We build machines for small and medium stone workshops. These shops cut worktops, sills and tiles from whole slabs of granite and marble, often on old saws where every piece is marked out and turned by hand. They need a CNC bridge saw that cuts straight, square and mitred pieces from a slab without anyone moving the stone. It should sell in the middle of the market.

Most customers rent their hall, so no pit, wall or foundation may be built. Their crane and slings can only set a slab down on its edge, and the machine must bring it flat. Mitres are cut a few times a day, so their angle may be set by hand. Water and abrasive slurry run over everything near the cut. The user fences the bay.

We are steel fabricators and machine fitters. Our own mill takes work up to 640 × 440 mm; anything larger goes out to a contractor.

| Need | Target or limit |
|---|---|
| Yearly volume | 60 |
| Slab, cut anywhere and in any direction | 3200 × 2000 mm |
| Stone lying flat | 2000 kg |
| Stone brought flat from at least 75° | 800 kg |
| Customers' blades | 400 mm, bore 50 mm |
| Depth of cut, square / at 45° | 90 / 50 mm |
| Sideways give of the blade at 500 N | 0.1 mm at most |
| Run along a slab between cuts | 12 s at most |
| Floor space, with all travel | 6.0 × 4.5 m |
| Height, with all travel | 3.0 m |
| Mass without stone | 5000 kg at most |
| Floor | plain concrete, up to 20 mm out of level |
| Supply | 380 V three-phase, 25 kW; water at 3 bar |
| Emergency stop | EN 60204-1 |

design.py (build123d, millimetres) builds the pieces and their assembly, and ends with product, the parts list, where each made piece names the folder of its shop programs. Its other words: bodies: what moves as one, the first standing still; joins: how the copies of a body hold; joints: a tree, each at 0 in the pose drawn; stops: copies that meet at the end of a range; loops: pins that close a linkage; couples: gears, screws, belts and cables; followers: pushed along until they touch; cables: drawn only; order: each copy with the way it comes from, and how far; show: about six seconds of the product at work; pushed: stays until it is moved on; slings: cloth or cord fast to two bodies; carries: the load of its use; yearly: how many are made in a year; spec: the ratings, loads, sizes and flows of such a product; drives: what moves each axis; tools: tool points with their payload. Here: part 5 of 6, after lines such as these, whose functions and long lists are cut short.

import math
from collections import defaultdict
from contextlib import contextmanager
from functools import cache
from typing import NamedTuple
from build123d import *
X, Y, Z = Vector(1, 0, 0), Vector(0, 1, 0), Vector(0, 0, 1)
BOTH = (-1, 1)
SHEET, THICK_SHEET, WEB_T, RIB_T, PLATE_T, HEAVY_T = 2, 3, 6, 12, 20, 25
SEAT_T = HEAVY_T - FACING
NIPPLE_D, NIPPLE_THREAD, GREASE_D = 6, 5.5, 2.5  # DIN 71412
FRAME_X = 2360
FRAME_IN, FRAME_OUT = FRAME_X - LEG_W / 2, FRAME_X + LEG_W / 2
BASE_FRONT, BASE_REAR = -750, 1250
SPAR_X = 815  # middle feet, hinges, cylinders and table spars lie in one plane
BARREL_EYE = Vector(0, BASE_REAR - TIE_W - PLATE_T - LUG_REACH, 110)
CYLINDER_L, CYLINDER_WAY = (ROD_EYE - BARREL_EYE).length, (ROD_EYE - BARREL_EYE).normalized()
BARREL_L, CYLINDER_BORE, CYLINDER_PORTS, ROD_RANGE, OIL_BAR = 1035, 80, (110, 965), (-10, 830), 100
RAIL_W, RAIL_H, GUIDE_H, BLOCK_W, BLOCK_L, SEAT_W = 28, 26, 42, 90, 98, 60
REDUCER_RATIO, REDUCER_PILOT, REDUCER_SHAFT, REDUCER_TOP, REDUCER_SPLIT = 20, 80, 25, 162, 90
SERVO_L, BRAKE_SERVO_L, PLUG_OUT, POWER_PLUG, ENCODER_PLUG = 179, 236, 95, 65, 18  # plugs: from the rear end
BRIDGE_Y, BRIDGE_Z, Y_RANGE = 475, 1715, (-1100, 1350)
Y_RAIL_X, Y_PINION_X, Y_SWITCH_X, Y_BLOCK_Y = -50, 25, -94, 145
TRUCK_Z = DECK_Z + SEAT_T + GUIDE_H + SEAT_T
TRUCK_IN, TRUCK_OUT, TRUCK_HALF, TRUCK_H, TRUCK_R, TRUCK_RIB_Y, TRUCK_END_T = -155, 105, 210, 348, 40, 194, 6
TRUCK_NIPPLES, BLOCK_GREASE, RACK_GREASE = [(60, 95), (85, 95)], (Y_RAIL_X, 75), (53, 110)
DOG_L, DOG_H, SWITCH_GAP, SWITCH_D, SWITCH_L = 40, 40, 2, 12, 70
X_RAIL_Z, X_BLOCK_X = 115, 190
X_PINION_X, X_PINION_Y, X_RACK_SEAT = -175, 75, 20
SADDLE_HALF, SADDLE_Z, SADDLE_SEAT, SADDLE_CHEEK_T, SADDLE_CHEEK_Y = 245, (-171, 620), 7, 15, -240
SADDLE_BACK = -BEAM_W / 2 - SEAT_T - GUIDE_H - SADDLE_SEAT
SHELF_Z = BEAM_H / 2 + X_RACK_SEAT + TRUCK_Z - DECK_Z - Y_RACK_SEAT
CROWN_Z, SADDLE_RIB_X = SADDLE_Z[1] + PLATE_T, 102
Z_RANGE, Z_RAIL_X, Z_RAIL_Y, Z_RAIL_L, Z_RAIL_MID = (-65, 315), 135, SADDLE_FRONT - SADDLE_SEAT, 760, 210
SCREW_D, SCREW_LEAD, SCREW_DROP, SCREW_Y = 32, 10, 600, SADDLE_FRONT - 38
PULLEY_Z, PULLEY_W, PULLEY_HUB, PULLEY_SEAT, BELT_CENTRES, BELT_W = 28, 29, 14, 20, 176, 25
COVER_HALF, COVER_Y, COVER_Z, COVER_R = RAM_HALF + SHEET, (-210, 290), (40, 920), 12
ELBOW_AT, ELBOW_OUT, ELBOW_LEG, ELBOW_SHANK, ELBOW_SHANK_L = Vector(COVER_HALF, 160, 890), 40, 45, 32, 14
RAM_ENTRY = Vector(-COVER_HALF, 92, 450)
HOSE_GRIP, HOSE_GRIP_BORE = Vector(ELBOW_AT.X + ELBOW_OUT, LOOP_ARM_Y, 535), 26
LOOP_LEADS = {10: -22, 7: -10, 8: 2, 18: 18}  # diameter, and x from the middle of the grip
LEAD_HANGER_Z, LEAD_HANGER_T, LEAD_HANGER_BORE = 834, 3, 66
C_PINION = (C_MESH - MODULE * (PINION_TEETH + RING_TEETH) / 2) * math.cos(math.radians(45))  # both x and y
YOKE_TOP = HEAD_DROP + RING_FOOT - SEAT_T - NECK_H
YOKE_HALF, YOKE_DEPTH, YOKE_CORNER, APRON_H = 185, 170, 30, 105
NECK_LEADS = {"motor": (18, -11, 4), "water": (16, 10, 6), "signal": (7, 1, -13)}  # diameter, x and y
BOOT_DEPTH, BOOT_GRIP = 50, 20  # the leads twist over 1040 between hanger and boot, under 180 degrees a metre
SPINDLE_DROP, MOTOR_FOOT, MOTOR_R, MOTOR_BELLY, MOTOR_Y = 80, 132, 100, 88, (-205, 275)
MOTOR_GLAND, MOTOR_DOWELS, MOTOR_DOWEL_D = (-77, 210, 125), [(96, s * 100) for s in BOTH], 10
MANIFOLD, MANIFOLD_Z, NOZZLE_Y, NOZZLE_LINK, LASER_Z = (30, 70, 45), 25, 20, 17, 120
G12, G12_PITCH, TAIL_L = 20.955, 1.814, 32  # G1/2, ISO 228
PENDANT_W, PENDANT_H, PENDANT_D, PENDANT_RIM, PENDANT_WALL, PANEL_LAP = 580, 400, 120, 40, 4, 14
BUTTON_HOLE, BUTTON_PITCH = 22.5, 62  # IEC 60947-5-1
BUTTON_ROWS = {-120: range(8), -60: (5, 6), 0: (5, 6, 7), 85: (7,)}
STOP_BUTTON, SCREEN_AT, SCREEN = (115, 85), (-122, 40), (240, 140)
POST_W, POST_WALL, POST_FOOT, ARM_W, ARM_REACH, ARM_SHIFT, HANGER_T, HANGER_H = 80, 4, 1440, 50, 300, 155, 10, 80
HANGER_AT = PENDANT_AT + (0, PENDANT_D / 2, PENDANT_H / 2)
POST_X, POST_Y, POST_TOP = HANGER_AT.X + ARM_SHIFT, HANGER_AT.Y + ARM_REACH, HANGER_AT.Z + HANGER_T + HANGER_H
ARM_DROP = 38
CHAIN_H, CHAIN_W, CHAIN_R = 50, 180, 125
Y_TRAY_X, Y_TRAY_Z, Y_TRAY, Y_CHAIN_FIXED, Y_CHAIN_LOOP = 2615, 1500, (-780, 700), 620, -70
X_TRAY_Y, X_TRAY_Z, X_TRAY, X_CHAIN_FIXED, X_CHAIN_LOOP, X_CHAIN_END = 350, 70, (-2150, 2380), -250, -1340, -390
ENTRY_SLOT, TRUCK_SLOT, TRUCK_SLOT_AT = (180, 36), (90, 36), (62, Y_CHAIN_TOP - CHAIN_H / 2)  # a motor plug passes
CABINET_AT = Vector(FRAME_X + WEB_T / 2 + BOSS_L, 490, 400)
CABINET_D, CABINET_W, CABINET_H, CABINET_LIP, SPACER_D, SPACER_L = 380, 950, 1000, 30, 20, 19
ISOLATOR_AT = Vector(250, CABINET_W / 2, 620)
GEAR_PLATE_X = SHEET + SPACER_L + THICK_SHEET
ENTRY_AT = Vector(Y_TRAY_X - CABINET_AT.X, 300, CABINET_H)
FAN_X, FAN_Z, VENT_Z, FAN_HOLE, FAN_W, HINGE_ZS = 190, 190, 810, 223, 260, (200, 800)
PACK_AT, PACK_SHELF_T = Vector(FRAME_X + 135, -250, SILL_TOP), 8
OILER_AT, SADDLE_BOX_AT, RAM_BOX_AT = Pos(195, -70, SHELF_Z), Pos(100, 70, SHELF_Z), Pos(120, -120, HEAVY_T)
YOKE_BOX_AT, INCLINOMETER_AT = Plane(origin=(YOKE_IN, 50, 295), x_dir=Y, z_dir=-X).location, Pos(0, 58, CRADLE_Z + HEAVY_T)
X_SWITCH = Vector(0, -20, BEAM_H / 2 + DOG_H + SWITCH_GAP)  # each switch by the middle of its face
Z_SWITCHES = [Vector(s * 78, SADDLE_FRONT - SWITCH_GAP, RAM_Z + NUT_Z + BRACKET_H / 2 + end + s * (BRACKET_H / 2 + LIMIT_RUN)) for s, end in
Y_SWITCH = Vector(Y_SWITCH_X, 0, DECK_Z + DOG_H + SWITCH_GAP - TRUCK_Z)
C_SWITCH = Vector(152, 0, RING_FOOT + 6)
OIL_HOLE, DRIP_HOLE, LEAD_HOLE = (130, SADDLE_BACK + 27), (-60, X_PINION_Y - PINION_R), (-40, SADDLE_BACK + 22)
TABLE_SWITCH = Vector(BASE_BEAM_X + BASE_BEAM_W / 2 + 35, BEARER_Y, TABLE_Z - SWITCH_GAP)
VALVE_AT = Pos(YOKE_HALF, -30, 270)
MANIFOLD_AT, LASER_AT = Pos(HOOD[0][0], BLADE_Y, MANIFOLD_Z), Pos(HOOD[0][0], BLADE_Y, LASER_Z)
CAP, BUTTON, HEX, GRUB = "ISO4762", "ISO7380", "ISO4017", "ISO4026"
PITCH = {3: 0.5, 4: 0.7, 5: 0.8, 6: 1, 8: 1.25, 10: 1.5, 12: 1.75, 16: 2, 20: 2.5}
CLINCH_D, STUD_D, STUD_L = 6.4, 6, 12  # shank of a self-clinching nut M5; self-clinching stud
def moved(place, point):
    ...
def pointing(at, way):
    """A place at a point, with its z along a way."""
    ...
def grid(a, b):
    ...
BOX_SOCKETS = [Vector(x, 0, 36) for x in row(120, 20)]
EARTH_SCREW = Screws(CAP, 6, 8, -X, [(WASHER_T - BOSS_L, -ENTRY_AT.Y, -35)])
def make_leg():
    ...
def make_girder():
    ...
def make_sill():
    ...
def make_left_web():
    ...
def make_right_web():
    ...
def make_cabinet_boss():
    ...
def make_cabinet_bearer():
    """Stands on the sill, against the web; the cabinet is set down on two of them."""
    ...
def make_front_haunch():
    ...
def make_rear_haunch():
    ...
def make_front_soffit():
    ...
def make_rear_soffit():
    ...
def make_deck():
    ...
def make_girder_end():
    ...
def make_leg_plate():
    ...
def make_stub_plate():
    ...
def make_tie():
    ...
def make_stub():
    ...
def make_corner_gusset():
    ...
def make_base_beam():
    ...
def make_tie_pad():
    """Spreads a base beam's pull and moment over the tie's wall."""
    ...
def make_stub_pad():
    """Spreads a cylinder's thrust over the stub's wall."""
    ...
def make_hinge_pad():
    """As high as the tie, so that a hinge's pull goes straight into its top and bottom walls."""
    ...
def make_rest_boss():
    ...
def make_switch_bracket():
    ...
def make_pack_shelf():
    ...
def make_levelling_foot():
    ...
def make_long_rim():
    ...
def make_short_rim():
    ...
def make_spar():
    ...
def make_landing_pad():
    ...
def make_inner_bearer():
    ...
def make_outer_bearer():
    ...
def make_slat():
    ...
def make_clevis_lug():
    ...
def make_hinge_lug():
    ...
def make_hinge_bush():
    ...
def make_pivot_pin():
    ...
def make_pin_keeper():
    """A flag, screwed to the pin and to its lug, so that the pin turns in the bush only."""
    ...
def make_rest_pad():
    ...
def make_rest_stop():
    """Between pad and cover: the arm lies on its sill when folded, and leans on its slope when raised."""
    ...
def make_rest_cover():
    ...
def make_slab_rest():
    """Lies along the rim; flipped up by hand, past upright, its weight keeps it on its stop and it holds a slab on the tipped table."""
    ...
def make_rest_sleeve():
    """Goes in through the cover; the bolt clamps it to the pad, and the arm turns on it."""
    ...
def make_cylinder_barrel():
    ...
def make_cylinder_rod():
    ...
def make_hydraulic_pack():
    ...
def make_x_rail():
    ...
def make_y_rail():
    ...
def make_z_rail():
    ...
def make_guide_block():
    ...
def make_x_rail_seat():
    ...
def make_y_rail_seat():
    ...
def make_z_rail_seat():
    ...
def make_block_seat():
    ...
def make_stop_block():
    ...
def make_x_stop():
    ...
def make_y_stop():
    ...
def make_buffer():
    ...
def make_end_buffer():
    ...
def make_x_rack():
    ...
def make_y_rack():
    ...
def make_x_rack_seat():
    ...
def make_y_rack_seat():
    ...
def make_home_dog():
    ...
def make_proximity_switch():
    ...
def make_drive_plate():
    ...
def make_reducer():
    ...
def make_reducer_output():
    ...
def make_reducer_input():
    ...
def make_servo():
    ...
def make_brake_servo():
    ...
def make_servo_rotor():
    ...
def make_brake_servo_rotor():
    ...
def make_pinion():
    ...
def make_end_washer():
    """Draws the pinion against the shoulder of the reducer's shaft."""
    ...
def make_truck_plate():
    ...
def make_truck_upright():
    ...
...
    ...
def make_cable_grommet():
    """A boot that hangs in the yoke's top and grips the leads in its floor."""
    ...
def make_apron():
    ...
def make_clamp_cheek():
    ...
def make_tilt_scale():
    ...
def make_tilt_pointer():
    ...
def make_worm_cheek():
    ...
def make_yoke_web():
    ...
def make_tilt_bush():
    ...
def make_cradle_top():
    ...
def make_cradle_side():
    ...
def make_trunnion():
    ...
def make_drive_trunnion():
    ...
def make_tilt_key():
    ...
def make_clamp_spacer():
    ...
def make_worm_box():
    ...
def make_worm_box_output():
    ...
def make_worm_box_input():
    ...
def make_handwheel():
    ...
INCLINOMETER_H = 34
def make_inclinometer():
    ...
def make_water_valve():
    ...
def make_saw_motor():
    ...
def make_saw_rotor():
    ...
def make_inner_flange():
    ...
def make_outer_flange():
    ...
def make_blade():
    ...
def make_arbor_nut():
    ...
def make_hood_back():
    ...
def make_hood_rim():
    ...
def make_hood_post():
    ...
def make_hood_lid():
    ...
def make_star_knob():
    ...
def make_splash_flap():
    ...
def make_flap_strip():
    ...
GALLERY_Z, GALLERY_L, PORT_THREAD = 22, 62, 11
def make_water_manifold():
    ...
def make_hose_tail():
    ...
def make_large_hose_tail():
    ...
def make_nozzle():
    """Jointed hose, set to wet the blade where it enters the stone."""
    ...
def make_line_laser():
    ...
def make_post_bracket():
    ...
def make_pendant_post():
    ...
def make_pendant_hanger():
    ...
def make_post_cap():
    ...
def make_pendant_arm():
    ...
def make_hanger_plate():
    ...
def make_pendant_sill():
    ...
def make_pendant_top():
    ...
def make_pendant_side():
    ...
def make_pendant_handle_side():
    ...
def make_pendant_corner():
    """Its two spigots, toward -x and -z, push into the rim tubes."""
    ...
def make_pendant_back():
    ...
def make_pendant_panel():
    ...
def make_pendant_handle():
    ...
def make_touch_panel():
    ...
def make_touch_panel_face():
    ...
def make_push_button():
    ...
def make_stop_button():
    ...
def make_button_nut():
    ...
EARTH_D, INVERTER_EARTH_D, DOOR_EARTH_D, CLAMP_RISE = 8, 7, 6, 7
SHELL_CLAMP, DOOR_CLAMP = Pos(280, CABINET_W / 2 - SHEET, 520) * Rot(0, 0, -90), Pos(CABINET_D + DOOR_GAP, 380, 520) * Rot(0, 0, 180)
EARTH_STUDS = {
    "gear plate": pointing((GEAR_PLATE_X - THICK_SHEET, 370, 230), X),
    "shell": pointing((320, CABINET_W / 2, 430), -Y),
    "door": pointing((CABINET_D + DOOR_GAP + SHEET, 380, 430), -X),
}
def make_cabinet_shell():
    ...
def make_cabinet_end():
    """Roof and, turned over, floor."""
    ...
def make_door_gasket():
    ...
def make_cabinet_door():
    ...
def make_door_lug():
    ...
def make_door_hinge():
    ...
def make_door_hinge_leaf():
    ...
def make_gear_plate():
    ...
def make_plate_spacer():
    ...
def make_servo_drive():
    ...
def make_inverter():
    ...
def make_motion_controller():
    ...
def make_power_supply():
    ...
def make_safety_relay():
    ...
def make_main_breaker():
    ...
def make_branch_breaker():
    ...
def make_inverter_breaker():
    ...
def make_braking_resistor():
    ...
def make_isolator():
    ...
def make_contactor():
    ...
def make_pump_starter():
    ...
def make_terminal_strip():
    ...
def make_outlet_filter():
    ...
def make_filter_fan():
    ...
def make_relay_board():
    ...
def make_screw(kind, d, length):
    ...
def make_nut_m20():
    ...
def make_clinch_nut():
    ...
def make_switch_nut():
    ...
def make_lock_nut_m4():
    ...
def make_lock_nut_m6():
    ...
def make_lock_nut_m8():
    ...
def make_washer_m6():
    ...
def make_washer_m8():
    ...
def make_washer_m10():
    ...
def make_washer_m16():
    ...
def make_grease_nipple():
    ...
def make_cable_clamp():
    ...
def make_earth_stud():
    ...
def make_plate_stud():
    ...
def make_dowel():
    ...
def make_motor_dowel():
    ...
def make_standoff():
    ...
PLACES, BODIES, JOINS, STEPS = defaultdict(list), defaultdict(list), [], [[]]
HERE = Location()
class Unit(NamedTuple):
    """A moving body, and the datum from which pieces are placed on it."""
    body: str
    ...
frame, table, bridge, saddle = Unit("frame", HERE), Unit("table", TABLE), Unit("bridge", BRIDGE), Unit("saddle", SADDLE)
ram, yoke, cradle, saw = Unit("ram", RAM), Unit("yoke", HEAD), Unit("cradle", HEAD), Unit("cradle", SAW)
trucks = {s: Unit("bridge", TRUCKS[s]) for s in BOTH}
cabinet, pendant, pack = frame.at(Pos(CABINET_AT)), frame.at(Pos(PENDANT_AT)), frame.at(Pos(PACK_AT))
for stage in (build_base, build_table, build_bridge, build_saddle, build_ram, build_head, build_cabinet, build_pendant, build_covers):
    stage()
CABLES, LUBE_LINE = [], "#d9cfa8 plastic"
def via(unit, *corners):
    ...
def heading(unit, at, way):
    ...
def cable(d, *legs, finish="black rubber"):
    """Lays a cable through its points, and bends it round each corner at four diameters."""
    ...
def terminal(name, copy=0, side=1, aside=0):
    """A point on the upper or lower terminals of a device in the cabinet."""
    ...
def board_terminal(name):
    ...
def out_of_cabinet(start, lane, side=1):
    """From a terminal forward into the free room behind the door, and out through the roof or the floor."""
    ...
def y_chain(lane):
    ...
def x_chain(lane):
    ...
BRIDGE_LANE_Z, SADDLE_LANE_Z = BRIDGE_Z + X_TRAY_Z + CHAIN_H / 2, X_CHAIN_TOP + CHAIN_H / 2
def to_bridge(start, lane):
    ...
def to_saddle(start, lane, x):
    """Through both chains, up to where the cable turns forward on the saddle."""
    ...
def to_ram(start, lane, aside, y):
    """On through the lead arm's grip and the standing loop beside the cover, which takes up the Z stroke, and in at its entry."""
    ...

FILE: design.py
def lay_cables():
    for s in BOTH:
        cable(CHAIN_H - 2, y_chain(s * (CHAIN_W - CHAIN_H) / 2), finish="black plastic")
        cable(CHAIN_H - 2, x_chain(s * (CHAIN_W - CHAIN_H) / 2), finish="black plastic")

    right, left = trucks[1], Unit("bridge", Pos(-FRAME_X, BRIDGE_Y, TRUCK_Z))
    level = BRIDGE_LANE_Z - TRUCK_Z

    def into_truck(start, lane, tier):
        """Round the truck's rear corner and in through its grommet, one above the other."""
        x, y, z = TRUCK_SLOT_AT[0], TRUCK_HALF + 55, level + 11 * (tier - 2.5)
        return to_bridge(start, lane) + via(right, (Y_TRAY_X - FRAME_X + lane, y, z), (x, y, z), (x, 160, z))

    def through_beam(z):
        return via(right, (-40, 110, z), (-110, 70, z)) + via(left, (200, 70, z))

    for k, (d, plug) in enumerate(((10, POWER_PLUG), (7, ENCODER_PLUG))):
        drives = [terminal("Servo drive", n, aside=30 * k - 15) for n in range(5)]
        z = REDUCER_TOP + SERVO_L - plug
        y, low = 160 + 12 * k, 151 + 14 * k
        cable(d, into_truck(drives[0], -76 + 10 * k, 2 + k), through_beam(low),
              via(left, (110, 70, low), (60, y, low), (-Y_PINION_X, y, 180), (-Y_PINION_X, y, z), (-Y_PINION_X, PLUG_OUT, z)))
        cable(d, into_truck(drives[1], -44 + 10 * k, 4 + k), via(right, (Y_PINION_X, y - 20, z), (Y_PINION_X, PLUG_OUT, z)))
        x = X_PINION_X - 15 * k
        cable(d, to_saddle(drives[2], -15 - 10 * k, x), via(saddle, (X_PINION_X, 225, SHELF_Z + z), (X_PINION_X, X_PINION_Y + PLUG_OUT, SHELF_Z + z)))
        y = RAM_ENTRY.Y - 62 + 13 * k
        cable(d, to_ram(drives[4], -4 + 10 * k, LOOP_LEADS[d], y), via(ram, (50 + 12 * k, y, RAM_ENTRY.Z), (50 + 12 * k, C_PINION, HEAVY_T + z), (C_PINION + PLUG_OUT, C_PINION, HEAVY_T + z)))
        low = CROWN_Z - BRAKE_SERVO_L + plug
        cable(d, to_saddle(drives[3], 42 + 9 * k, 14 * k), via(saddle, (14 * k, 200, SADDLE_LANE_Z), (0, 90, low), (0, SCREW_Y + BELT_CENTRES + PLUG_OUT, low)))

    inputs = [terminal("Motion controller", aside=20 * k - 100) for k in range(4)]
    switch_top = Y_SWITCH.Z + SWITCH_L
    cable(5, into_truck(inputs[0], -59, 1), through_beam(138), via(left, (-Y_SWITCH_X, 0, 138), (-Y_SWITCH_X, 0, switch_top)))
    cable(5, into_truck(inputs[1], -53, 0), via(right, (-70, 126, 125), (Y_SWITCH_X, 0, 120), (Y_SWITCH_X, 0, switch_top)))

    sockets = [moved(SADDLE_BOX_AT, at) for at in BOX_SOCKETS]
    (lower, upper), oiler, over = [at + Y * SWITCH_L for at in Z_SWITCHES], OILER_AT.position + (-10, 0, 135), sockets[0].Z + 50
    cable(7, to_saddle(inputs[2], 59, sockets[4].X), via(saddle, (sockets[4].X, sockets[4].Y, SADDLE_LANE_Z), sockets[4]))
    cable(5, via(saddle, sockets[0], sockets[0] + Z * 50, (X_SWITCH.X, X_SWITCH.Y, over), X_SWITCH + Z * SWITCH_L))
    cable(4, via(saddle, sockets[1], sockets[1] + Z * 50, (*LEAD_HOLE, over), (*LEAD_HOLE, SHELF_Z - 40), (LEAD_HOLE[0], SADDLE_BACK + 6, 160),
                 (LEAD_HOLE[0], SADDLE_BACK + 6, lower.Z), (LEAD_HOLE[0], lower.Y + 14, lower.Z), lower + Y * 14, lower))
    cable(4, via(saddle, sockets[2], (upper.X, sockets[2].Y, upper.Z), upper))
    cable(5, via(saddle, sockets[3], (sockets[3].X, sockets[3].Y, oiler.Z + 40), oiler + Z * 40, oiler))

    # Grease: from the nipples in the trucks' ends to each Y block, and onto the rack on both sides of the pinion; the lines' ferrules are left out
    for truck in trucks.values():
        for t in BOTH:
            (bx, by), (rx, ry), under = BLOCK_GREASE, RACK_GREASE, -SEAT_T - 10
            to_block = (bx, t * 125, 40), (bx, t * by, 40), (bx, t * by, under), (bx, t * (Y_BLOCK_Y - BLOCK_L / 2), under)
            for (x, z), way in zip(TRUCK_NIPPLES, (to_block, ((rx, t * ry, 50), (rx, t * ry, under)))):
                cable(4, via(truck, (x, t * (TRUCK_HALF - NIPPLE_THREAD), z), (x, t * 160, z), *way), finish=LUBE_LINE)

    # Oil: to each X block, and as drips onto the Z rails, the ball screw and the X rack. The C gear is greased by hand, from under the skirt.
    def oil_line(n, *corners):
        outlet = OILER_AT.position + (-45, 6 * n - 36, 30)
        cable(4, via(saddle, outlet, outlet - X * 30, *corners), finish=LUBE_LINE)

    y, drip = SADDLE_BACK + SADDLE_SEAT + 8, Z_RAIL_MID + Z_RAIL_L / 2 + 6
    for n, (s, t) in enumerate(grid(2, 2)):
        hole, x = Vector(OIL_HOLE) + (2.5 * s, 2.5 * t), 80 + 5 * n
        oil_line(n, hole + Z * (SHELF_Z + 30), hole + Z * (SHELF_Z - 40), (x, y, 190), (x, y, t * X_RAIL_Z), (s * (X_BLOCK_X - BLOCK_L / 2), y, t * X_RAIL_Z))
    for n, (x, y) in enumerate(((-Z_RAIL_X, Z_RAIL_Y - 10), (Z_RAIL_X, Z_RAIL_Y - 16), (SCREW_D / 2 + 2, SCREW_Y))):
        oil_line(4 + n, (175, SADDLE_BACK + 40 + 6 * n, drip), (175, y, drip), (x, y, drip))
    oil_line(7, (120, DRIP_HOLE[1], SHELF_Z + 30), (*DRIP_HOLE, SHELF_Z + 30), (*DRIP_HOLE, SHELF_Z - PLATE_T - 5))

    def down_the_neck(lead, above):
        """Over the hanger's grommet and straight down the C axis, free to twist as far as the floor of the boot."""
        _, x, y = NECK_LEADS[lead]
        floor = Vector(x, y, YOKE_TOP - BOOT_DEPTH)
        return via(ram, (x, y, above), (x, y, LEAD_HANGER_Z - 75)) + via(yoke, floor) + heading(yoke, floor - Z * BOOT_GRIP, -Z)

    on_ram, on_yoke = ([moved(place, at) for at in BOX_SOCKETS] for place in (RAM_BOX_AT, YOKE_BOX_AT))
    under_yoke, under_lid = YOKE_TOP - APRON_H - 30, COVER_Z[1] - 15
    valve, laser, tilt = VALVE_AT.position, LASER_AT.position - Z * SPINDLE_DROP, INCLINOMETER_AT.position + Z * INCLINOMETER_H

    def from_yoke_box(n, z):
        return via(yoke, on_yoke[n], on_yoke[n] - X * 35, (on_yoke[n].X - 35, on_yoke[n].Y, z))

    cable(8, to_ram(board_terminal("head"), 14, LOOP_LEADS[8], 100), via(ram, (on_ram[4].X, 100, RAM_ENTRY.Z), (on_ram[4].X, on_ram[4].Y, RAM_ENTRY.Z), on_ram[4]))
    cable(5, via(ram, on_ram[3], on_ram[3] + Z * 50, (C_SWITCH.X, C_SWITCH.Y, on_ram[3].Z + 50), C_SWITCH + Z * SWITCH_L))
    cable(7, via(ram, on_ram[0], (on_ram[0].X, on_ram[0].Y, under_lid)), down_the_neck("signal", under_lid),
          via(yoke, (*NECK_LEADS["signal"][1:], under_yoke)), from_yoke_box(0, under_yoke)[::-1])
    cable(5, from_yoke_box(1, 220), via(cradle, tilt + (50, 50, 30), tilt + Z * 22, tilt))
    cable(5, from_yoke_box(4, under_yoke + 10), via(yoke, (150, 165, under_yoke + 10), (205, 165, under_yoke + 10), valve + (20, 30, 70), valve + (51, 30, 70)))
    # The laser's lead is tied to the water hose, and both pass the A axis on their way to the hood, so that tilting takes no length from them.
    cable(5, from_yoke_box(3, under_yoke), via(yoke, (150, 172, under_yoke), (215, 172, under_yoke), (300, 45, 150), (300, 30, 0)),
          via(cradle, (300, -50, 0), (285, -170, 125), laser + (-5, 0, 80), laser + (19, 0, 28)))
    # Under the yoke the motor's cable hangs in a sideways bow, which swings forward as the head tilts
    y = RAM_ENTRY.Y - 28
    cable(18, to_ram(terminal("Inverter"), 28, LOOP_LEADS[18], y), via(ram, (-125, y, RAM_ENTRY.Z), (-125, y, under_lid)), down_the_neck("motor", under_lid),
          heading(cradle, (-125, 90, 125), (-3, 1.5, -2)), heading(cradle, (-150, 160, 75), (0.3, 1, -0.7)), heading(saw, MOTOR_GLAND, X))

    # Water: from the hall's tap at the foot of the rear leg, through both chains and the hose arm's grip, to the valve and the nozzles
    lane, x = 72, Y_TRAY_X + 72
    elbow, inside = (moved(pointing(ELBOW_AT, X) * port, Z * TAIL_L) for port in ELBOW_PORTS)
    inlet, outlet = (moved(VALVE_AT * port, Z * TAIL_L) for port in VALVE_PORTS)
    cable(16, via(frame, (x, BASE_REAR + 200, 8), (x, BASE_REAR - 100, 8), (x, BASE_REAR - 100, Y_TRAY_Z + CHAIN_H / 2)), y_chain(lane),
          via(Unit("bridge", HERE), (x, BRIDGE_Y + X_TRAY_Y + lane, BRIDGE_LANE_Z)), x_chain(lane),
          via(saddle, (-320, X_TRAY_Y + lane, SADDLE_LANE_Z), (-230, X_TRAY_Y + lane, HOSE_GRIP.Z), HOSE_GRIP + Y * 80, HOSE_GRIP - Y * 100),
          via(ram, (elbow.X, elbow.Y + 135, 580), (elbow.X, elbow.Y, 580), elbow))
    _, x, y = NECK_LEADS["water"]
    cable(16, via(ram, inside, (x, inside.Y, inside.Z)), down_the_neck("water", under_lid),
          via(yoke, (x, y, under_yoke - 15), (120, 200, under_yoke - 25), (inlet.X, 170, under_yoke - 25), inlet + Y * 60, inlet))
    tail = MANIFOLD_AT.position + (MANIFOLD[0] / 2, MANIFOLD[1] / 2 + TAIL_L, GALLERY_Z)
    cable(16, via(yoke, outlet, outlet + (0, -55, -8), (320, -125, 160), (325, 0, 70)), via(saw, (325, -15, tail.Z), tail + Y * 60, tail))

    # Pendant: stop circuit and keys, and the touch panel's link
    under = CABINET_AT.Z + CABINET_H + 35
    for k, (start, end) in enumerate(((terminal("Safety relay"), (STOP_BUTTON[0], 47, STOP_BUTTON[1])), (inputs[3], (SCREEN_AT[0], 37, SCREEN_AT[1])))):
        x, z = 9 * k - 4.5, POST_TOP - ARM_DROP
        cable(7, out_of_cabinet(start, -84 + 168 * k), via(frame, (Y_TRAY_X - 84 + 168 * k, CABINET_AT.Y + ENTRY_AT.Y, under), (POST_X + x, -100, under), (POST_X + x, POST_Y, POST_FOOT - 50),
              (POST_X + x, POST_Y, z), (POST_X + x, POST_Y - POST_W / 2 - 8, z), (HANGER_AT.X + x, HANGER_AT.Y + POST_W / 2 + 8, z), (HANGER_AT.X + x, HANGER_AT.Y, z)),
              via(pendant, (x, PENDANT_D / 2, 130), (end[0], 95, end[2]), end))
    for z, keys in BUTTON_ROWS.items():
        first = (SCREEN_AT[0] + 20 + z / 4, 37, SCREEN_AT[1] - 30)
        loop = [first, *[((k - 3.5) * BUTTON_PITCH, 37, z) for k in keys]]
        for start, end in zip(loop, loop[1:]):
            cable(4, via(pendant, Vector(start) + X * 3, Vector(start) + (3, 25, 0), Vector(end) + (-3, 25, 0), Vector(end) - X * 3))

    # Mains through the isolator; hydraulic pack and table switch through the cabinet's floor
    y, low = CABINET_AT.Y - ENTRY_AT.Y, CABINET_AT.Z - 90
    breaker = terminal("Main breaker", side=-1)
    gland = cabinet.point(ISOLATOR_AT + (0, 60, -90))
    cable(24, via(frame, (gland.X, BASE_REAR + 200, 12), (gland.X, gland.Y, 12), gland))
    cable(22, via(cabinet, ISOLATOR_AT, ISOLATOR_AT - Y * 110, (300, 250, 50), (300, breaker.Y, 50), (breaker.X, breaker.Y, 50), breaker))
    for d, start, lane, end in ((10, terminal("Pump starter", side=-1), 30, Vector(112, -70, 475)), (7, board_terminal("table"), 10, Vector(40, 155, 380))):
        cable(d, out_of_cabinet(start, lane, -1), via(frame, (Y_TRAY_X + lane, y, low), (PACK_AT.X + 160, -60, low)), via(pack, (160, end.Y + 50, end.Z), (160, end.Y, end.Z), end))
    x = Y_TRAY_X - 20
    cable(5, out_of_cabinet(terminal("Motion controller", side=-1), -20, -1), via(frame, (x, y, 150), (TABLE_SWITCH.X, TABLE_SWITCH.Y, 150), TABLE_SWITCH - Z * SWITCH_L))
    for k, (s, port) in enumerate((s, port) for s in BOTH for port in CYLINDER_PORTS):
        end = BARREL_EYE + CYLINDER_WAY * port + X * (s * SPAR_X + 68)
        x, floor = 17 * k - 22, 10 + 15 * (3 - k)
        cable(14, via(pack, (x, 185, 400), (x, 245, 400), (x, 245, floor - PACK_AT.Z)), via(frame, (FRAME_IN - 100, PACK_AT.Y + 245, floor), (end.X + 42, end.Y, floor)),
              via(Unit("left barrel" if s < 0 else "right barrel", HERE), end + X * 42, end))

    # Inside the cabinet
    def wire(d, start, end, front):
        ways = [X if at.X < GEAR_PLATE_X + 20 else Z * side for at, side in (start, end)]
        a, b = start[0] + ways[0] * 45, end[0] + ways[1] * 45
        cable(d, via(cabinet, start[0], a, (front, a.Y, a.Z), (front, b.Y, b.Z), b, end[0]))

    def top(name, copy=0, aside=0):
        return terminal(name, copy, 1, aside), 1

    def foot(name, copy=0, aside=0):
        return terminal(name, copy, -1, aside), -1

    def phases(d, start, end, front):
        for k in (-1, 0, 1):
            wire(d, *[(at + Y * 9 * k, side) for at, side in (start, end)], front + 9 * k)

    def on_board(name):
        return board_terminal(name), 1

    phases(8, top("Main breaker", aside=-20), top("Contactor", aside=-8), 190)
    phases(8, foot("Contactor"), foot("Terminal strip", aside=-130), 190)
    phases(7, top("Main breaker", aside=25), foot("Branch breaker", 2), 150)
    phases(7, top("Terminal strip", aside=130), foot("Inverter breaker"), 170)
    phases(7, top("Inverter breaker"), foot("Inverter", aside=20), 240)
    phases(7, top("Terminal strip", aside=-130), foot("Branch breaker", 3), 200)
    for k in range(2):
        phases(7, foot("Terminal strip", aside=30 * k - 95), foot("Branch breaker", k), 150)
    wire(10, top("Branch breaker", 2), top("Power supply", aside=-25), 150)
    wire(10, top("Branch breaker", 3), top("Pump starter"), 260)
    wire(8, top("Inverter", aside=70), foot("Braking resistor", aside=-60), 200)
    for k in range(5):
        wire(10, top("Branch breaker", k // 3, 15 * (k % 3 - 1)), foot("Servo drive", k), 215)
        wire(4, top("Safety relay", aside=-6), foot("Servo drive", k, -25), 195)
        wire(5, top("Motion controller", aside=40 + 18 * k), foot("Servo drive", k, 25), 180)
    wire(5, top("Power supply"), top("Motion controller", aside=20), 160)
    wire(5, top("Power supply", aside=15), foot("Safety relay"), 160)
    wire(5, top("Safety relay", aside=6), top("Contactor", aside=18), 200)
    wire(5, top("Power supply", aside=25), on_board("supply"), 170)
    wire(5, on_board("stop"), foot("Safety relay", aside=14), 185)  # there and back through the two instant contacts, in series
    wire(4, foot("Safety relay", aside=-14), foot("Motion controller", aside=120), 170)
    wire(5, on_board("sensors"), foot("Motion controller", aside=85), 195)
    wire(6, foot("Motion controller", aside=100), on_board("inputs"), 180)
    wire(5, top("Motion controller", aside=5), foot("Inverter", aside=-60), 235)
    wire(4, top("Safety relay"), foot("Inverter", aside=-80), 225)
    wire(4, foot("Motion controller", aside=70), top("Pump starter", aside=14), 160)
    wire(5, on_board("brake"), top("Servo drive", 3, -30), 225)
    fan = Vector(FAN_X - 60, CABINET_W / 2 - 25, FAN_Z + (FAN_HOLE - 3) / 2)
    wire(4, foot("Power supply", aside=20), (fan, 1), 240)

    # Earth: from the mains core to the terminal strip, and from there to the inverter and to a stud or screw on gear plate, shell, door and frame
    def earth(*legs, d=EARTH_D):
        cable(d, *legs, finish="#7fae2a plastic")

    def stud(name, out=STUD_L):
        return moved(EARTH_STUDS[name], Z * out)

    def from_strip(aside, *corners):
        start = terminal("Terminal strip", aside=aside)
        return via(cabinet, start, start + Z * 45, (130, start.Y, start.Z + 45), *corners)

    on_frame = Vector(EARTH_SCREW.seats[0]) + X * EARTH_SCREW.d
    earth(from_strip(60, ISOLATOR_AT + (0, -80, -15), ISOLATOR_AT - Z * 15))
    earth(from_strip(75, stud("gear plate", 60), stud("gear plate")))
    earth(from_strip(90, stud("shell", 70), stud("shell")))
    earth(from_strip(105, moved(SHELL_CLAMP, (60, 0, -130)), moved(SHELL_CLAMP, (CLAMP_RISE, 0, -60))), heading(cabinet.at(SHELL_CLAMP), (CLAMP_RISE, 0, 20), Z),
          heading(cabinet, (335, 420, 680), X - Y), heading(cabinet.at(DOOR_CLAMP, "door"), (CLAMP_RISE, 0, 20), -Z), via(cabinet.at(body="door"), stud("door", SHEET + CLAMP_RISE)), d=DOOR_EARTH_D)
    earth(from_strip(45, (ENTRY_AT.X - 60, on_frame.Y, 110), (ENTRY_AT.X - 60, on_frame.Y, on_frame.Z), on_frame))
    on_inverter = terminal("Inverter", side=-1, aside=-45)
    earth(from_strip(30, on_inverter - Z * 45, on_inverter), d=INVERTER_EARTH_D)


lay_cables()

if __name__ == "__main__":
    assembly = Compound(children=[
        *[place * make_folding_bellows_y_front() for place in PLACES["Folding bellows Y front"]],  # Folding bellows Y front
        *[place * make_folding_bellows_y_rear() for place in PLACES["Folding bellows Y rear"]],  # Folding bellows Y rear
        *[place * make_folding_bellows_x_left() for place in PLACES["Folding bellows X left"]],  # Folding bellows X left
        *[place * make_folding_bellows_x_right() for place in PLACES["Folding bellows X right"]],  # Folding bellows X right
        *[place * make_tie() for place in PLACES["Tie"]],  # Tie
        *[place * make_tie_pad() for place in PLACES["Tie pad"]],  # Tie pad
        *[place * make_base_beam() for place in PLACES["Base beam"]],  # Base beam
        *[place * make_stub() for place in PLACES["Stub"]],  # Stub
        *[place * make_stub_plate() for place in PLACES["Stub plate"]],  # Stub plate
        *[place * make_hinge_pad() for place in PLACES["Hinge pad"]],  # Hinge pad
        *[place * make_hinge_lug() for place in PLACES["Hinge lug"]],  # Hinge lug
        *[place * make_stub_pad() for place in PLACES["Stub pad"]],  # Stub pad
        *[place * make_clevis_lug() for place in PLACES["Clevis lug"]],  # Clevis lug
        *[place * make_rest_boss() for place in PLACES["Rest boss"]],  # Rest boss
        *[place * make_switch_bracket() for place in PLACES["Switch bracket"]],  # Switch bracket
        *[place * make_sill() for place in PLACES["Sill"]],  # Sill
        *[place * make_left_web() for place in PLACES["Left web"]],  # Left web
        *[place * make_leg() for place in PLACES["Leg"]],  # Leg
        *[place * make_girder() for place in PLACES["Girder"]],  # Girder
        *[place * make_leg_plate() for place in PLACES["Leg plate"]],  # Leg plate
        *[place * make_front_haunch() for place in PLACES["Front haunch"]],  # Front haunch
        *[place * make_front_soffit() for place in PLACES["Front soffit"]],  # Front soffit
        *[place * make_rear_haunch() for place in PLACES["Rear haunch"]],  # Rear haunch
        *[place * make_rear_soffit() for place in PLACES["Rear soffit"]],  # Rear soffit
        *[place * make_deck() for place in PLACES["Deck"]],  # Deck
        *[place * make_girder_end() for place in PLACES["Girder end"]],  # Girder end
        *[place * make_y_rail_seat() for place in PLACES["Y rail seat"]],  # Y rail seat
        *[place * make_y_rack_seat() for place in PLACES["Y rack seat"]],  # Y rack seat
        *[place * make_y_stop() for place in PLACES["Y stop"]],  # Y stop
        *[place * make_home_dog() for place in PLACES["Home dog"]],  # Home dog
        *[place * make_corner_gusset() for place in PLACES["Corner gusset"]],  # Corner gusset
        *[place * make_right_web() for place in PLACES["Right web"]],  # Right web
        *[place * make_pack_shelf() for place in PLACES["Pack shelf"]],  # Pack shelf
        *[place * make_cabinet_bearer() for place in PLACES["Cabinet bearer"]],  # Cabinet bearer
        *[place * make_cabinet_boss() for place in PLACES["Cabinet boss"]],  # Cabinet boss
        *[place * make_y_tray_arm() for place in PLACES["Y tray arm"]],  # Y tray arm
        *[place * make_y_tray() for place in PLACES["Y tray"]],  # Y tray
        *[place * make_post_bracket() for place in PLACES["Post bracket"]],  # Post bracket
        *[place * make_pendant_post() for place in PLACES["Pendant post"]],  # Pendant post
        *[place * make_pendant_arm() for place in PLACES["Pendant arm"]],  # Pendant arm
        *[place * make_pendant_hanger() for place in PLACES["Pendant hanger"]],  # Pendant hanger
        *[place * make_post_cap() for place in PLACES["Post cap"]],  # Post cap
        *[place * make_hanger_plate() for place in PLACES["Hanger plate"]],  # Hanger plate
        *[place * make_hinge_bush() for place in PLACES["Hinge bush"]],  # Hinge bush
        *[place * make_levelling_foot() for place in PLACES["Levelling foot"]],  # Levelling foot
        *[place * make_nut_m20() for place in PLACES["Nut M20"]],  # Nut M20
        *[place * make_proximity_switch() for place in PLACES["Proximity switch"]],  # Proximity switch
        *[place * make_switch_nut() for place in PLACES["Switch nut"]],  # Switch nut
        *[place * make_cylinder_barrel() for place in PLACES["Cylinder barrel"]],  # Cylinder barrel
        *[place * make_cylinder_rod() for place in PLACES["Cylinder rod"]],  # Cylinder rod
        *[place * make_pivot_pin() for place in PLACES["Pivot pin"]],  # Pivot pin
        *[place * make_pin_keeper() for place in PLACES["Pin keeper"]],  # Pin keeper
        *[place * make_grease_nipple() for place in PLACES["Grease nipple"]],  # Grease nipple
        *[place * make_spar() for place in PLACES["Spar"]],  # Spar
        *[place * make_inner_bearer() for place in PLACES["Inner bearer"]],  # Inner bearer
        *[place * make_outer_bearer() for place in PLACES["Outer bearer"]],  # Outer bearer
        *[place * make_long_rim() for place in PLACES["Long rim"]],  # Long rim
        *[place * make_short_rim() for place in PLACES["Short rim"]],  # Short rim
        *[place * make_rest_pad() for place in PLACES["Rest pad"]],  # Rest pad
        *[place * make_rest_stop() for place in PLACES["Rest stop"]],  # Rest stop
        *[place * make_rest_cover() for place in PLACES["Rest cover"]],  # Rest cover
        *[place * make_landing_pad() for place in PLACES["Landing pad"]],  # Landing pad
        *[place * make_slab_rest() for place in PLACES["Slab rest"]],  # Slab rest
        *[place * make_rest_sleeve() for place in PLACES["Rest sleeve"]],  # Rest sleeve
        *[place * make_washer_m16() for place in PLACES["Washer M16"]],  # Washer M16
        *[place * make_slat() for place in PLACES["Slat"]],  # Slat
        *[place * make_washer_m8() for place in PLACES["Washer M8"]],  # Washer M8
        *[place * make_end_buffer() for place in PLACES["End buffer"]],  # End buffer
        *[place * make_y_rail() for place in PLACES["Y rail"]],  # Y rail
        *[place * make_guide_block() for place in PLACES["Guide block"]],  # Guide block
        *[place * make_y_rack() for place in PLACES["Y rack"]],  # Y rack
        *[place * make_beam() for place in PLACES["Beam"]],  # Beam
        *[place * make_beam_end() for place in PLACES["Beam end"]],  # Beam end
        *[place * make_x_rail_seat() for place in PLACES["X rail seat"]],  # X rail seat
        *[place * make_x_rack_seat() for place in PLACES["X rack seat"]],  # X rack seat
        *[place * make_x_stop() for place in PLACES["X stop"]],  # X stop
        *[place * make_lug_bracket() for place in PLACES["Lug bracket"]],  # Lug bracket
        *[place * make_lifting_lug() for place in PLACES["Lifting lug"]],  # Lifting lug
        *[place * make_x_tray_arm() for place in PLACES["X tray arm"]],  # X tray arm
        *[place * make_x_tray() for place in PLACES["X tray"]],  # X tray
        *[place * make_truck_plate() for place in PLACES["Truck plate"]],  # Truck plate
        *[place * make_truck_upright() for place in PLACES["Truck upright"]],  # Truck upright
        *[place * make_truck_rib() for place in PLACES["Truck rib"]],  # Truck rib
        *[place * make_truck_end() for place in PLACES["Truck end"]],  # Truck end
        *[place * make_dowel() for place in PLACES["Dowel"]],  # Dowel
        *[place * make_truck_entry_end() for place in PLACES["Truck entry end"]],  # Truck entry end
        *[place * make_washer_m10() for place in PLACES["Washer M10"]],  # Washer M10
        *[place * make_drive_plate() for place in PLACES["Drive plate"]],  # Drive plate
        *[place * make_reducer() for place in PLACES["Reducer"]],  # Reducer
        *[place * make_reducer_output() for place in PLACES["Reducer output"]],  # Reducer output
        *[place * make_reducer_input() for place in PLACES["Reducer input"]],  # Reducer input
        *[place * make_servo() for place in PLACES["Servo"]],  # Servo
        *[place * make_servo_rotor() for place in PLACES["Servo rotor"]],  # Servo rotor
        *[place * make_pinion() for place in PLACES["Pinion"]],  # Pinion
        *[place * make_end_washer() for place in PLACES["End washer"]],  # End washer
        *[place * make_x_rail() for place in PLACES["X rail"]],  # X rail
        *[place * make_x_rack() for place in PLACES["X rack"]],  # X rack
        *[place * make_saddle() for place in PLACES["Saddle"]],  # Saddle
        *[place * make_block_seat() for place in PLACES["Block seat"]],  # Block seat
        *[place * make_z_rail_seat() for place in PLACES["Z rail seat"]],  # Z rail seat
        *[place * make_saddle_cheek() for place in PLACES["Saddle cheek"]],  # Saddle cheek
        *[place * make_saddle_shelf() for place in PLACES["Saddle shelf"]],  # Saddle shelf
        *[place * make_saddle_rib() for place in PLACES["Saddle rib"]],  # Saddle rib
        *[place * make_lead_arm() for place in PLACES["Lead arm"]],  # Lead arm
        *[place * make_lead_grommet() for place in PLACES["Lead grommet"]],  # Lead grommet
        *[place * make_hose_arm() for place in PLACES["Hose arm"]],  # Hose arm
        *[place * make_hose_grommet() for place in PLACES["Hose grommet"]],  # Hose grommet
        *[place * make_saddle_crown() for place in PLACES["Saddle crown"]],  # Saddle crown
        *[place * make_z_rail() for place in PLACES["Z rail"]],  # Z rail
        *[place * make_buffer() for place in PLACES["Buffer"]],  # Buffer
        *[place * make_screw_housing() for place in PLACES["Screw housing"]],  # Screw housing
        *[place * make_bearing_outer_ring() for place in PLACES["Bearing outer ring"]],  # Bearing outer ring
        *[place * make_bearing_inner_ring() for place in PLACES["Bearing inner ring"]],  # Bearing inner ring
        *[place * make_bearing_cap() for place in PLACES["Bearing cap"]],  # Bearing cap
        *[place * make_ball_screw() for place in PLACES["Ball screw"]],  # Ball screw
        *[place * make_ball_nut() for place in PLACES["Ball nut"]],  # Ball nut
        *[place * make_nut_bracket() for place in PLACES["Nut bracket"]],  # Nut bracket
        *[place * make_locknut() for place in PLACES["Locknut"]],  # Locknut
        *[place * make_stop_block() for place in PLACES["Stop block"]],  # Stop block
        *[place * make_z_motor_plate() for place in PLACES["Z motor plate"]],  # Z motor plate
        *[place * make_brake_servo() for place in PLACES["Brake servo"]],  # Brake servo
        *[place * make_brake_servo_rotor() for place in PLACES["Brake servo rotor"]],  # Brake servo rotor
        *[place * make_motor_pulley() for place in PLACES["Motor pulley"]],  # Motor pulley
        *[place * make_screw_pulley() for place in PLACES["Screw pulley"]],  # Screw pulley
        *[place * make_toothed_belt() for place in PLACES["Toothed belt"]],  # Toothed belt
        *[place * make_belt_guard() for place in PLACES["Belt guard"]],  # Belt guard
        *[place * make_belt_guard_end() for place in PLACES["Belt guard end"]],  # Belt guard end
        *[place * make_oiler() for place in PLACES["Oiler"]],  # Oiler
        *[place * make_sensor_box() for place in PLACES["Sensor box"]],  # Sensor box
        *[place * make_riser() for place in PLACES["Riser"]],  # Riser
        *[place * make_ram_plate() for place in PLACES["Ram plate"]],  # Ram plate
        *[place * make_ram_foot() for place in PLACES["Ram foot"]],  # Ram foot
        *[place * make_ram_box() for place in PLACES["Ram box"]],  # Ram box
        *[place * make_ram_rib() for place in PLACES["Ram rib"]],  # Ram rib
        *[place * make_skirt_back() for place in PLACES["Skirt back"]],  # Skirt back
        *[place * make_yoke_top() for place in PLACES["Yoke top"]],  # Yoke top
        *[place * make_neck() for place in PLACES["Neck"]],  # Neck
        *[place * make_neck_lid() for place in PLACES["Neck lid"]],  # Neck lid
        *[place * make_clamp_cheek() for place in PLACES["Clamp cheek"]],  # Clamp cheek
        *[place * make_worm_cheek() for place in PLACES["Worm cheek"]],  # Worm cheek
        *[place * make_tilt_bush() for place in PLACES["Tilt bush"]],  # Tilt bush
        *[place * make_yoke_web() for place in PLACES["Yoke web"]],  # Yoke web
        *[place * make_cable_grommet() for place in PLACES["Cable grommet"]],  # Cable grommet
        *[place * make_ring_gear() for place in PLACES["Ring gear"]],  # Ring gear
        *[place * make_slewing_outer_ring() for place in PLACES["Slewing outer ring"]],  # Slewing outer ring
        *[place * make_slewing_inner_ring() for place in PLACES["Slewing inner ring"]],  # Slewing inner ring
        *[place * make_slewing_seat() for place in PLACES["Slewing seat"]],  # Slewing seat
        *[place * make_stop_toggle() for place in PLACES["Stop toggle"]],  # Stop toggle
        *[place * make_shoulder_screw() for place in PLACES["Shoulder screw"]],  # Shoulder screw
        *[place * make_cradle_top() for place in PLACES["Cradle top"]],  # Cradle top

        *[place * make_cradle_side() for place in PLACES["Cradle side"]],  # Cradle side
        *[place * make_motor_dowel() for place in PLACES["Motor dowel"]],  # Motor dowel
        *[place * make_inclinometer() for place in PLACES["Inclinometer"]],  # Inclinometer
        *[place * make_trunnion() for place in PLACES["Trunnion"]],  # Trunnion
        *[place * make_drive_trunnion() for place in PLACES["Drive trunnion"]],  # Drive trunnion
        *[place * make_tilt_key() for place in PLACES["Tilt key"]],  # Tilt key
        *[place * make_tilt_scale() for place in PLACES["Tilt scale"]],  # Tilt scale
        *[place * make_tilt_pointer() for place in PLACES["Tilt pointer"]],  # Tilt pointer
        *[place * make_worm_box() for place in PLACES["Worm box"]],  # Worm box
        *[place * make_worm_box_input() for place in PLACES["Worm box input"]],  # Worm box input
        *[place * make_worm_box_output() for place in PLACES["Worm box output"]],  # Worm box output
        *[place * make_handwheel() for place in PLACES["Handwheel"]],  # Handwheel
        *[place * make_clamp_spacer() for place in PLACES["Clamp spacer"]],  # Clamp spacer
        *[place * make_saw_motor() for place in PLACES["Saw motor"]],  # Saw motor
        *[place * make_saw_rotor() for place in PLACES["Saw rotor"]],  # Saw rotor
        *[place * make_hood_back() for place in PLACES["Hood back"]],  # Hood back
        *[place * make_hood_rim() for place in PLACES["Hood rim"]],  # Hood rim
        *[place * make_hood_post() for place in PLACES["Hood post"]],  # Hood post
        *[place * make_splash_flap() for place in PLACES["Splash flap"]],  # Splash flap
        *[place * make_flap_strip() for place in PLACES["Flap strip"]],  # Flap strip
        *[place * make_lock_nut_m6() for place in PLACES["Lock nut M6"]],  # Lock nut M6
        *[place * make_water_manifold() for place in PLACES["Water manifold"]],  # Water manifold
        *[place * make_hose_tail() for place in PLACES["Hose tail"]],  # Hose tail
        *[place * make_nozzle() for place in PLACES["Nozzle"]],  # Nozzle
        *[place * make_line_laser() for place in PLACES["Line laser"]],  # Line laser
        *[place * make_inner_flange() for place in PLACES["Inner flange"]],  # Inner flange
        *[place * make_blade() for place in PLACES["Blade"]],  # Blade
        *[place * make_outer_flange() for place in PLACES["Outer flange"]],  # Outer flange
        *[place * make_arbor_nut() for place in PLACES["Arbor nut"]],  # Arbor nut
        *[place * make_hood_lid() for place in PLACES["Hood lid"]],  # Hood lid
        *[place * make_star_knob() for place in PLACES["Star knob"]],  # Star knob
        *[place * make_water_valve() for place in PLACES["Water valve"]],  # Water valve
        *[place * make_large_hose_tail() for place in PLACES["Large hose tail"]],  # Large hose tail
        *[place * make_apron() for place in PLACES["Apron"]],  # Apron
        *[place * make_washer_m6() for place in PLACES["Washer M6"]],  # Washer M6
        *[place * make_cabinet_shell() for place in PLACES["Cabinet shell"]],  # Cabinet shell
        *[place * make_door_lug() for place in PLACES["Door lug"]],  # Door lug
        *[place * make_earth_stud() for place in PLACES["Earth stud"]],  # Earth stud
        *[place * make_plate_stud() for place in PLACES["Plate stud"]],  # Plate stud
        *[place * make_clinch_nut() for place in PLACES["Clinch nut"]],  # Clinch nut
        *[place * make_cabinet_end() for place in PLACES["Cabinet end"]],  # Cabinet end
        *[place * make_cable_entry() for place in PLACES["Cable entry"]],  # Cable entry
        *[place * make_filter_fan() for place in PLACES["Filter fan"]],  # Filter fan
        *[place * make_outlet_filter() for place in PLACES["Outlet filter"]],  # Outlet filter
        *[place * make_isolator() for place in PLACES["Isolator"]],  # Isolator
        *[place * make_plate_spacer() for place in PLACES["Plate spacer"]],  # Plate spacer
        *[place * make_gear_plate() for place in PLACES["Gear plate"]],  # Gear plate
        *[place * make_standoff() for place in PLACES["Standoff"]],  # Standoff
        *[place * make_relay_board() for place in PLACES["Relay board"]],  # Relay board
        *[place * make_servo_drive() for place in PLACES["Servo drive"]],  # Servo drive
        *[place * make_inverter() for place in PLACES["Inverter"]],  # Inverter
        *[place * make_motion_controller() for place in PLACES["Motion controller"]],  # Motion controller
        *[place * make_power_supply() for place in PLACES["Power supply"]],  # Power supply
        *[place * make_safety_relay() for place in PLACES["Safety relay"]],  # Safety relay
        *[place * make_main_breaker() for place in PLACES["Main breaker"]],  # Main breaker
        *[place * make_branch_breaker() for place in PLACES["Branch breaker"]],  # Branch breaker
        *[place * make_inverter_breaker() for place in PLACES["Inverter breaker"]],  # Inverter breaker
        *[place * make_braking_resistor() for place in PLACES["Braking resistor"]],  # Braking resistor
        *[place * make_contactor() for place in PLACES["Contactor"]],  # Contactor
        *[place * make_pump_starter() for place in PLACES["Pump starter"]],  # Pump starter
        *[place * make_terminal_strip() for place in PLACES["Terminal strip"]],  # Terminal strip
        *[place * make_lock_nut_m8() for place in PLACES["Lock nut M8"]],  # Lock nut M8
        *[place * make_cable_clamp() for place in PLACES["Cable clamp"]],  # Cable clamp
        *[place * make_door_gasket() for place in PLACES["Door gasket"]],  # Door gasket
        *[place * make_cabinet_door() for place in PLACES["Cabinet door"]],  # Cabinet door
        *[place * make_door_hinge() for place in PLACES["Door hinge"]],  # Door hinge
        *[place * make_door_hinge_leaf() for place in PLACES["Door hinge leaf"]],  # Door hinge leaf
        *[place * make_hydraulic_pack() for place in PLACES["Hydraulic pack"]],  # Hydraulic pack
        *[place * make_pendant_top() for place in PLACES["Pendant top"]],  # Pendant top
        *[place * make_pendant_corner() for place in PLACES["Pendant corner"]],  # Pendant corner
        *[place * make_pendant_handle_side() for place in PLACES["Pendant handle side"]],  # Pendant handle side
        *[place * make_pendant_handle() for place in PLACES["Pendant handle"]],  # Pendant handle
        *[place * make_pendant_side() for place in PLACES["Pendant side"]],  # Pendant side
        *[place * make_pendant_sill() for place in PLACES["Pendant sill"]],  # Pendant sill
        *[place * make_pendant_panel() for place in PLACES["Pendant panel"]],  # Pendant panel
        *[place * make_touch_panel() for place in PLACES["Touch panel"]],  # Touch panel
        *[place * make_touch_panel_face() for place in PLACES["Touch panel face"]],  # Touch panel face
        *[place * make_push_button() for place in PLACES["Push button"]],  # Push button
        *[place * make_stop_button() for place in PLACES["Stop button"]],  # Stop button
        *[place * make_button_nut() for place in PLACES["Button nut"]],  # Button nut
        *[place * make_pendant_back() for place in PLACES["Pendant back"]],  # Pendant back
        *[place * make_left_truck_cover() for place in PLACES["Left truck cover"]],  # Left truck cover
        *[place * make_right_truck_cover() for place in PLACES["Right truck cover"]],  # Right truck cover
        *[place * make_y_chain_bracket() for place in PLACES["Y chain bracket"]],  # Y chain bracket
        *[place * make_x_chain_bracket() for place in PLACES["X chain bracket"]],  # X chain bracket
        *[place * make_chain_end() for place in PLACES["Chain end"]],  # Chain end
        *[place * make_y_bellows_end() for place in PLACES["Y bellows end"]],  # Y bellows end
        *[place * make_y_bellows_frame() for place in PLACES["Y bellows frame"]],  # Y bellows frame
        *[place * make_edge_grommet() for place in PLACES["Edge grommet"]],  # Edge grommet
        *[place * make_drip_strip() for place in PLACES["Drip strip"]],  # Drip strip
        *[place * make_x_bellows_frame() for place in PLACES["X bellows frame"]],  # X bellows frame
        *[place * make_ram_cover_lid() for place in PLACES["Ram cover lid"]],  # Ram cover lid
        *[place * make_left_cover_side() for place in PLACES["Left cover side"]],  # Left cover side
        *[place * make_cover_strip() for place in PLACES["Cover strip"]],  # Cover strip
        *[place * make_skirt_side() for place in PLACES["Skirt side"]],  # Skirt side
        *[place * make_right_cover_side() for place in PLACES["Right cover side"]],  # Right cover side
        *[place * make_skirt_front() for place in PLACES["Skirt front"]],  # Skirt front
        *[place * make_lead_hanger() for place in PLACES["Lead hanger"]],  # Lead hanger
        *[place * make_hanger_grommet() for place in PLACES["Hanger grommet"]],  # Hanger grommet
        *[place * make_hose_elbow() for place in PLACES["Hose elbow"]],  # Hose elbow
        *[place * make_elbow_nut() for place in PLACES["Elbow nut"]],  # Elbow nut
        *[place * make_ram_cover() for place in PLACES["Ram cover"]],  # Ram cover
        *[place * make_nameplate() for place in PLACES["Nameplate"]],  # Nameplate
        *[place * make_lock_nut_m4() for place in PLACES["Lock nut M4"]],  # Lock nut M4
        *[place * make_screw(BUTTON, 4, 8) for place in PLACES["Button screw M4x8"]],  # Button screw M4x8
        *[place * make_screw(BUTTON, 4, 10) for place in PLACES["Button screw M4x10"]],  # Button screw M4x10
        *[place * make_screw(BUTTON, 5, 8) for place in PLACES["Button screw M5x8"]],  # Button screw M5x8
        *[place * make_screw(BUTTON, 6, 10) for place in PLACES["Button screw M6x10"]],  # Button screw M6x10
        *[place * make_screw(BUTTON, 6, 12) for place in PLACES["Button screw M6x12"]],  # Button screw M6x12
        *[place * make_screw(BUTTON, 6, 16) for place in PLACES["Button screw M6x16"]],  # Button screw M6x16
        *[place * make_screw(BUTTON, 6, 20) for place in PLACES["Button screw M6x20"]],  # Button screw M6x20
        *[place * make_screw(BUTTON, 8, 12) for place in PLACES["Button screw M8x12"]],  # Button screw M8x12
        *[place * make_screw(BUTTON, 8, 20) for place in PLACES["Button screw M8x20"]],  # Button screw M8x20
        *[place * make_screw(CAP, 3, 6) for place in PLACES["Cap screw M3x6"]],  # Cap screw M3x6
        *[place * make_screw(CAP, 5, 10) for place in PLACES["Cap screw M5x10"]],  # Cap screw M5x10
        *[place * make_screw(CAP, 5, 16) for place in PLACES["Cap screw M5x16"]],  # Cap screw M5x16
        *[place * make_screw(CAP, 6, 8) for place in PLACES["Cap screw M6x8"]],  # Cap screw M6x8
        *[place * make_screw(CAP, 6, 12) for place in PLACES["Cap screw M6x12"]],  # Cap screw M6x12
        *[place * make_screw(CAP, 6, 16) for place in PLACES["Cap screw M6x16"]],  # Cap screw M6x16
        *[place * make_screw(CAP, 6, 25) for place in PLACES["Cap screw M6x25"]],  # Cap screw M6x25
        *[place * make_screw(CAP, 6, 40) for place in PLACES["Cap screw M6x40"]],  # Cap screw M6x40
        *[place * make_screw(CAP, 8, 12) for place in PLACES["Cap screw M8x12"]],  # Cap screw M8x12
        *[place * make_screw(CAP, 8, 16) for place in PLACES["Cap screw M8x16"]],  # Cap screw M8x16
        *[place * make_screw(CAP, 8, 20) for place in PLACES["Cap screw M8x20"]],  # Cap screw M8x20
        *[place * make_screw(CAP, 8, 25) for place in PLACES["Cap screw M8x25"]],  # Cap screw M8x25
        *[place * make_screw(CAP, 8, 30) for place in PLACES["Cap screw M8x30"]],  # Cap screw M8x30
        *[place * make_screw(CAP, 8, 35) for place in PLACES["Cap screw M8x35"]],  # Cap screw M8x35
        *[place * make_screw(CAP, 8, 45) for place in PLACES["Cap screw M8x45"]],  # Cap screw M8x45
        *[place * make_screw(CAP, 10, 20) for place in PLACES["Cap screw M10x20"]],  # Cap screw M10x20
        *[place * make_screw(CAP, 10, 25) for place in PLACES["Cap screw M10x25"]],  # Cap screw M10x25
        *[place * make_screw(CAP, 10, 35) for place in PLACES["Cap screw M10x35"]],  # Cap screw M10x35
        *[place * make_screw(CAP, 10, 40) for place in PLACES["Cap screw M10x40"]],  # Cap screw M10x40
        *[place * make_screw(CAP, 10, 55) for place in PLACES["Cap screw M10x55"]],  # Cap screw M10x55
        *[place * make_screw(CAP, 10, 65) for place in PLACES["Cap screw M10x65"]],  # Cap screw M10x65
        *[place * make_screw(CAP, 12, 35) for place in PLACES["Cap screw M12x35"]],  # Cap screw M12x35
        *[place * make_screw(CAP, 12, 40) for place in PLACES["Cap screw M12x40"]],  # Cap screw M12x40
        *[place * make_screw(CAP, 20, 40) for place in PLACES["Cap screw M20x40"]],  # Cap screw M20x40
        *[place * make_screw(HEX, 8, 16) for place in PLACES["Hex bolt M8x16"]],  # Hex bolt M8x16
        *[place * make_screw(HEX, 16, 50) for place in PLACES["Hex bolt M16x50"]],  # Hex bolt M16x50
        *[place * make_screw(HEX, 16, 55) for place in PLACES["Hex bolt M16x55"]],  # Hex bolt M16x55
        *[place * make_screw(HEX, 20, 50) for place in PLACES["Hex bolt M20x50"]],  # Hex bolt M20x50
        *[place * make_screw(GRUB, 5, 6) for place in PLACES["Set screw M5x6"]],  # Set screw M5x6
        *[place * make_screw(GRUB, 6, 6) for place in PLACES["Set screw M6x6"]],  # Set screw M6x6
    ])


# ---------------------------------------------------------------- product
STEEL, SHEET_STEEL, STAINLESS, ALLOY = "mild steel S235", "steel DC01", "stainless steel 304", "alloy steel 42CrMo4"
WHITE, YELLOW, DARK, BLACK, GREY = "#e4e2da paint", "#fccb05 paint", "#3a3b3d paint", "#17171a plastic", "#b9bbbd plastic"
MADE = {
    (STEEL, WHITE): [
        "Leg", "Girder", "Sill", "Left web", "Right web", "Front haunch", "Rear haunch", "Front soffit", "Rear soffit", "Deck", "Girder end", "Leg plate", "Stub plate",
        "Tie", "Stub", "Corner gusset", "Base beam", "Tie pad", "Stub pad", "Rest boss", "Switch bracket", "Pack shelf", "Long rim", "Short rim", "Spar", "Inner bearer", "Outer bearer",
        "Clevis lug", "Hinge lug", "Rest pad", "Y rail seat", "Y rack seat", "Home dog", "Y tray", "Y tray arm", "Post bracket", "Pendant post",
        "Pendant arm", "Pendant hanger", "Post cap", "Hanger plate", "Door lug", "Hinge pad", "Landing pad", "Rest stop", "Rest cover", "Y stop", "Cabinet bearer", "Cabinet boss"],
    ("structural steel S355", WHITE): ["Slab rest"],
    (STEEL, YELLOW): [
        "Truck plate", "Truck upright", "Truck rib", "Truck end", "Truck entry end", "Beam", "Beam end", "Lifting lug", "Lug bracket", "X rail seat", "X rack seat", "X tray", "X tray arm", "Ram plate", "Ram foot",
        "Ram box", "Ram rib", "Cover strip", "Neck lid", "Neck", "Yoke top", "Clamp cheek", "Worm cheek", "X stop", "Lead hanger"],
    (STEEL, DARK): [
        "Saddle", "Saddle cheek", "Block seat", "Z rail seat", "Saddle shelf", "Saddle rib", "Saddle crown", "Yoke web", "Cradle top", "Cradle side", "X chain bracket", "Y chain bracket",
        "Lead arm", "Hose arm"],
    (STEEL, "zinc steel"): ["Pin keeper", "Stop block", "Drive plate", "Z motor plate", "Riser", "Plate spacer", "End washer", "Stop toggle"],
    (STEEL, "#17171a paint"): ["Y bellows end"],
    (SHEET_STEEL, YELLOW): ["Left truck cover", "Right truck cover", "Drip strip", "Ram cover", "Left cover side", "Right cover side", "Ram cover lid", "Skirt front", "Skirt side", "Skirt back", "Apron"],
    (SHEET_STEEL, "#17171a paint"): ["X bellows frame", "Y bellows frame", "Belt guard", "Belt guard end"],
    (SHEET_STEEL, WHITE): ["Cabinet shell", "Cabinet end", "Cabinet door"],
    ("galvanised steel DX51D", "zinc steel"): ["Gear plate"],
    (ALLOY, "blackened steel"): ["Pinion", "Ring gear"],
    ("steel C45", "blackened steel"): ["Screw housing", "Bearing cap", "Nut bracket", "Slewing seat"],
    (ALLOY, "zinc steel"): ["Pivot pin", "Trunnion", "Drive trunnion"],
    (STAINLESS, "stainless steel"): ["Inner flange", "Outer flange", "Hood back", "Hood rim", "Hood post", "Hood lid", "Flap strip", "Clamp spacer", "Nameplate", "Tilt scale", "Tilt pointer", "Rest sleeve"],
    ("phosphor bronze", "bronze"): ["Hinge bush", "Tilt bush"],
    ("brass C360", "brass"): ["Water manifold"],
    ("aluminium 6063-T6", "aluminium"): ["Pendant top", "Pendant sill", "Pendant side", "Pendant handle side"],
    ("aluminium 5052-H32", "aluminium"): ["Pendant back"],
    ("aluminium 5052-H32", "#ee8a4c paint"): ["Pendant panel"],
    ("PA12", BLACK): ["Pendant corner"],
    ("pine", "pine"): ["Slat"],
    ("rubber EPDM", "#77777a rubber"): ["Splash flap"],
    ("foam", "black rubber"): ["Door gasket"],
    ("FR4", "green"): ["Relay board"],
}


def thread(male, d, pitch, start, end):
    return {"male": male, "d": d, "pitch": pitch, "from": Vector(start), "to": Vector(end)}


def tapped(screws, grip):
    """The threads of a bought part that these screws enter, after passing through grip."""
    return [thread(False, screws.d, PITCH[screws.d], Vector(s) + screws.way * grip, Vector(s) + screws.way * (screws.length + 3)) for s in screws.seats]


def g12_threads(ports):
    return [thread(False, G12, G12_PITCH, port.position, moved(port, Z * -G12_DEPTH)) for port in ports]
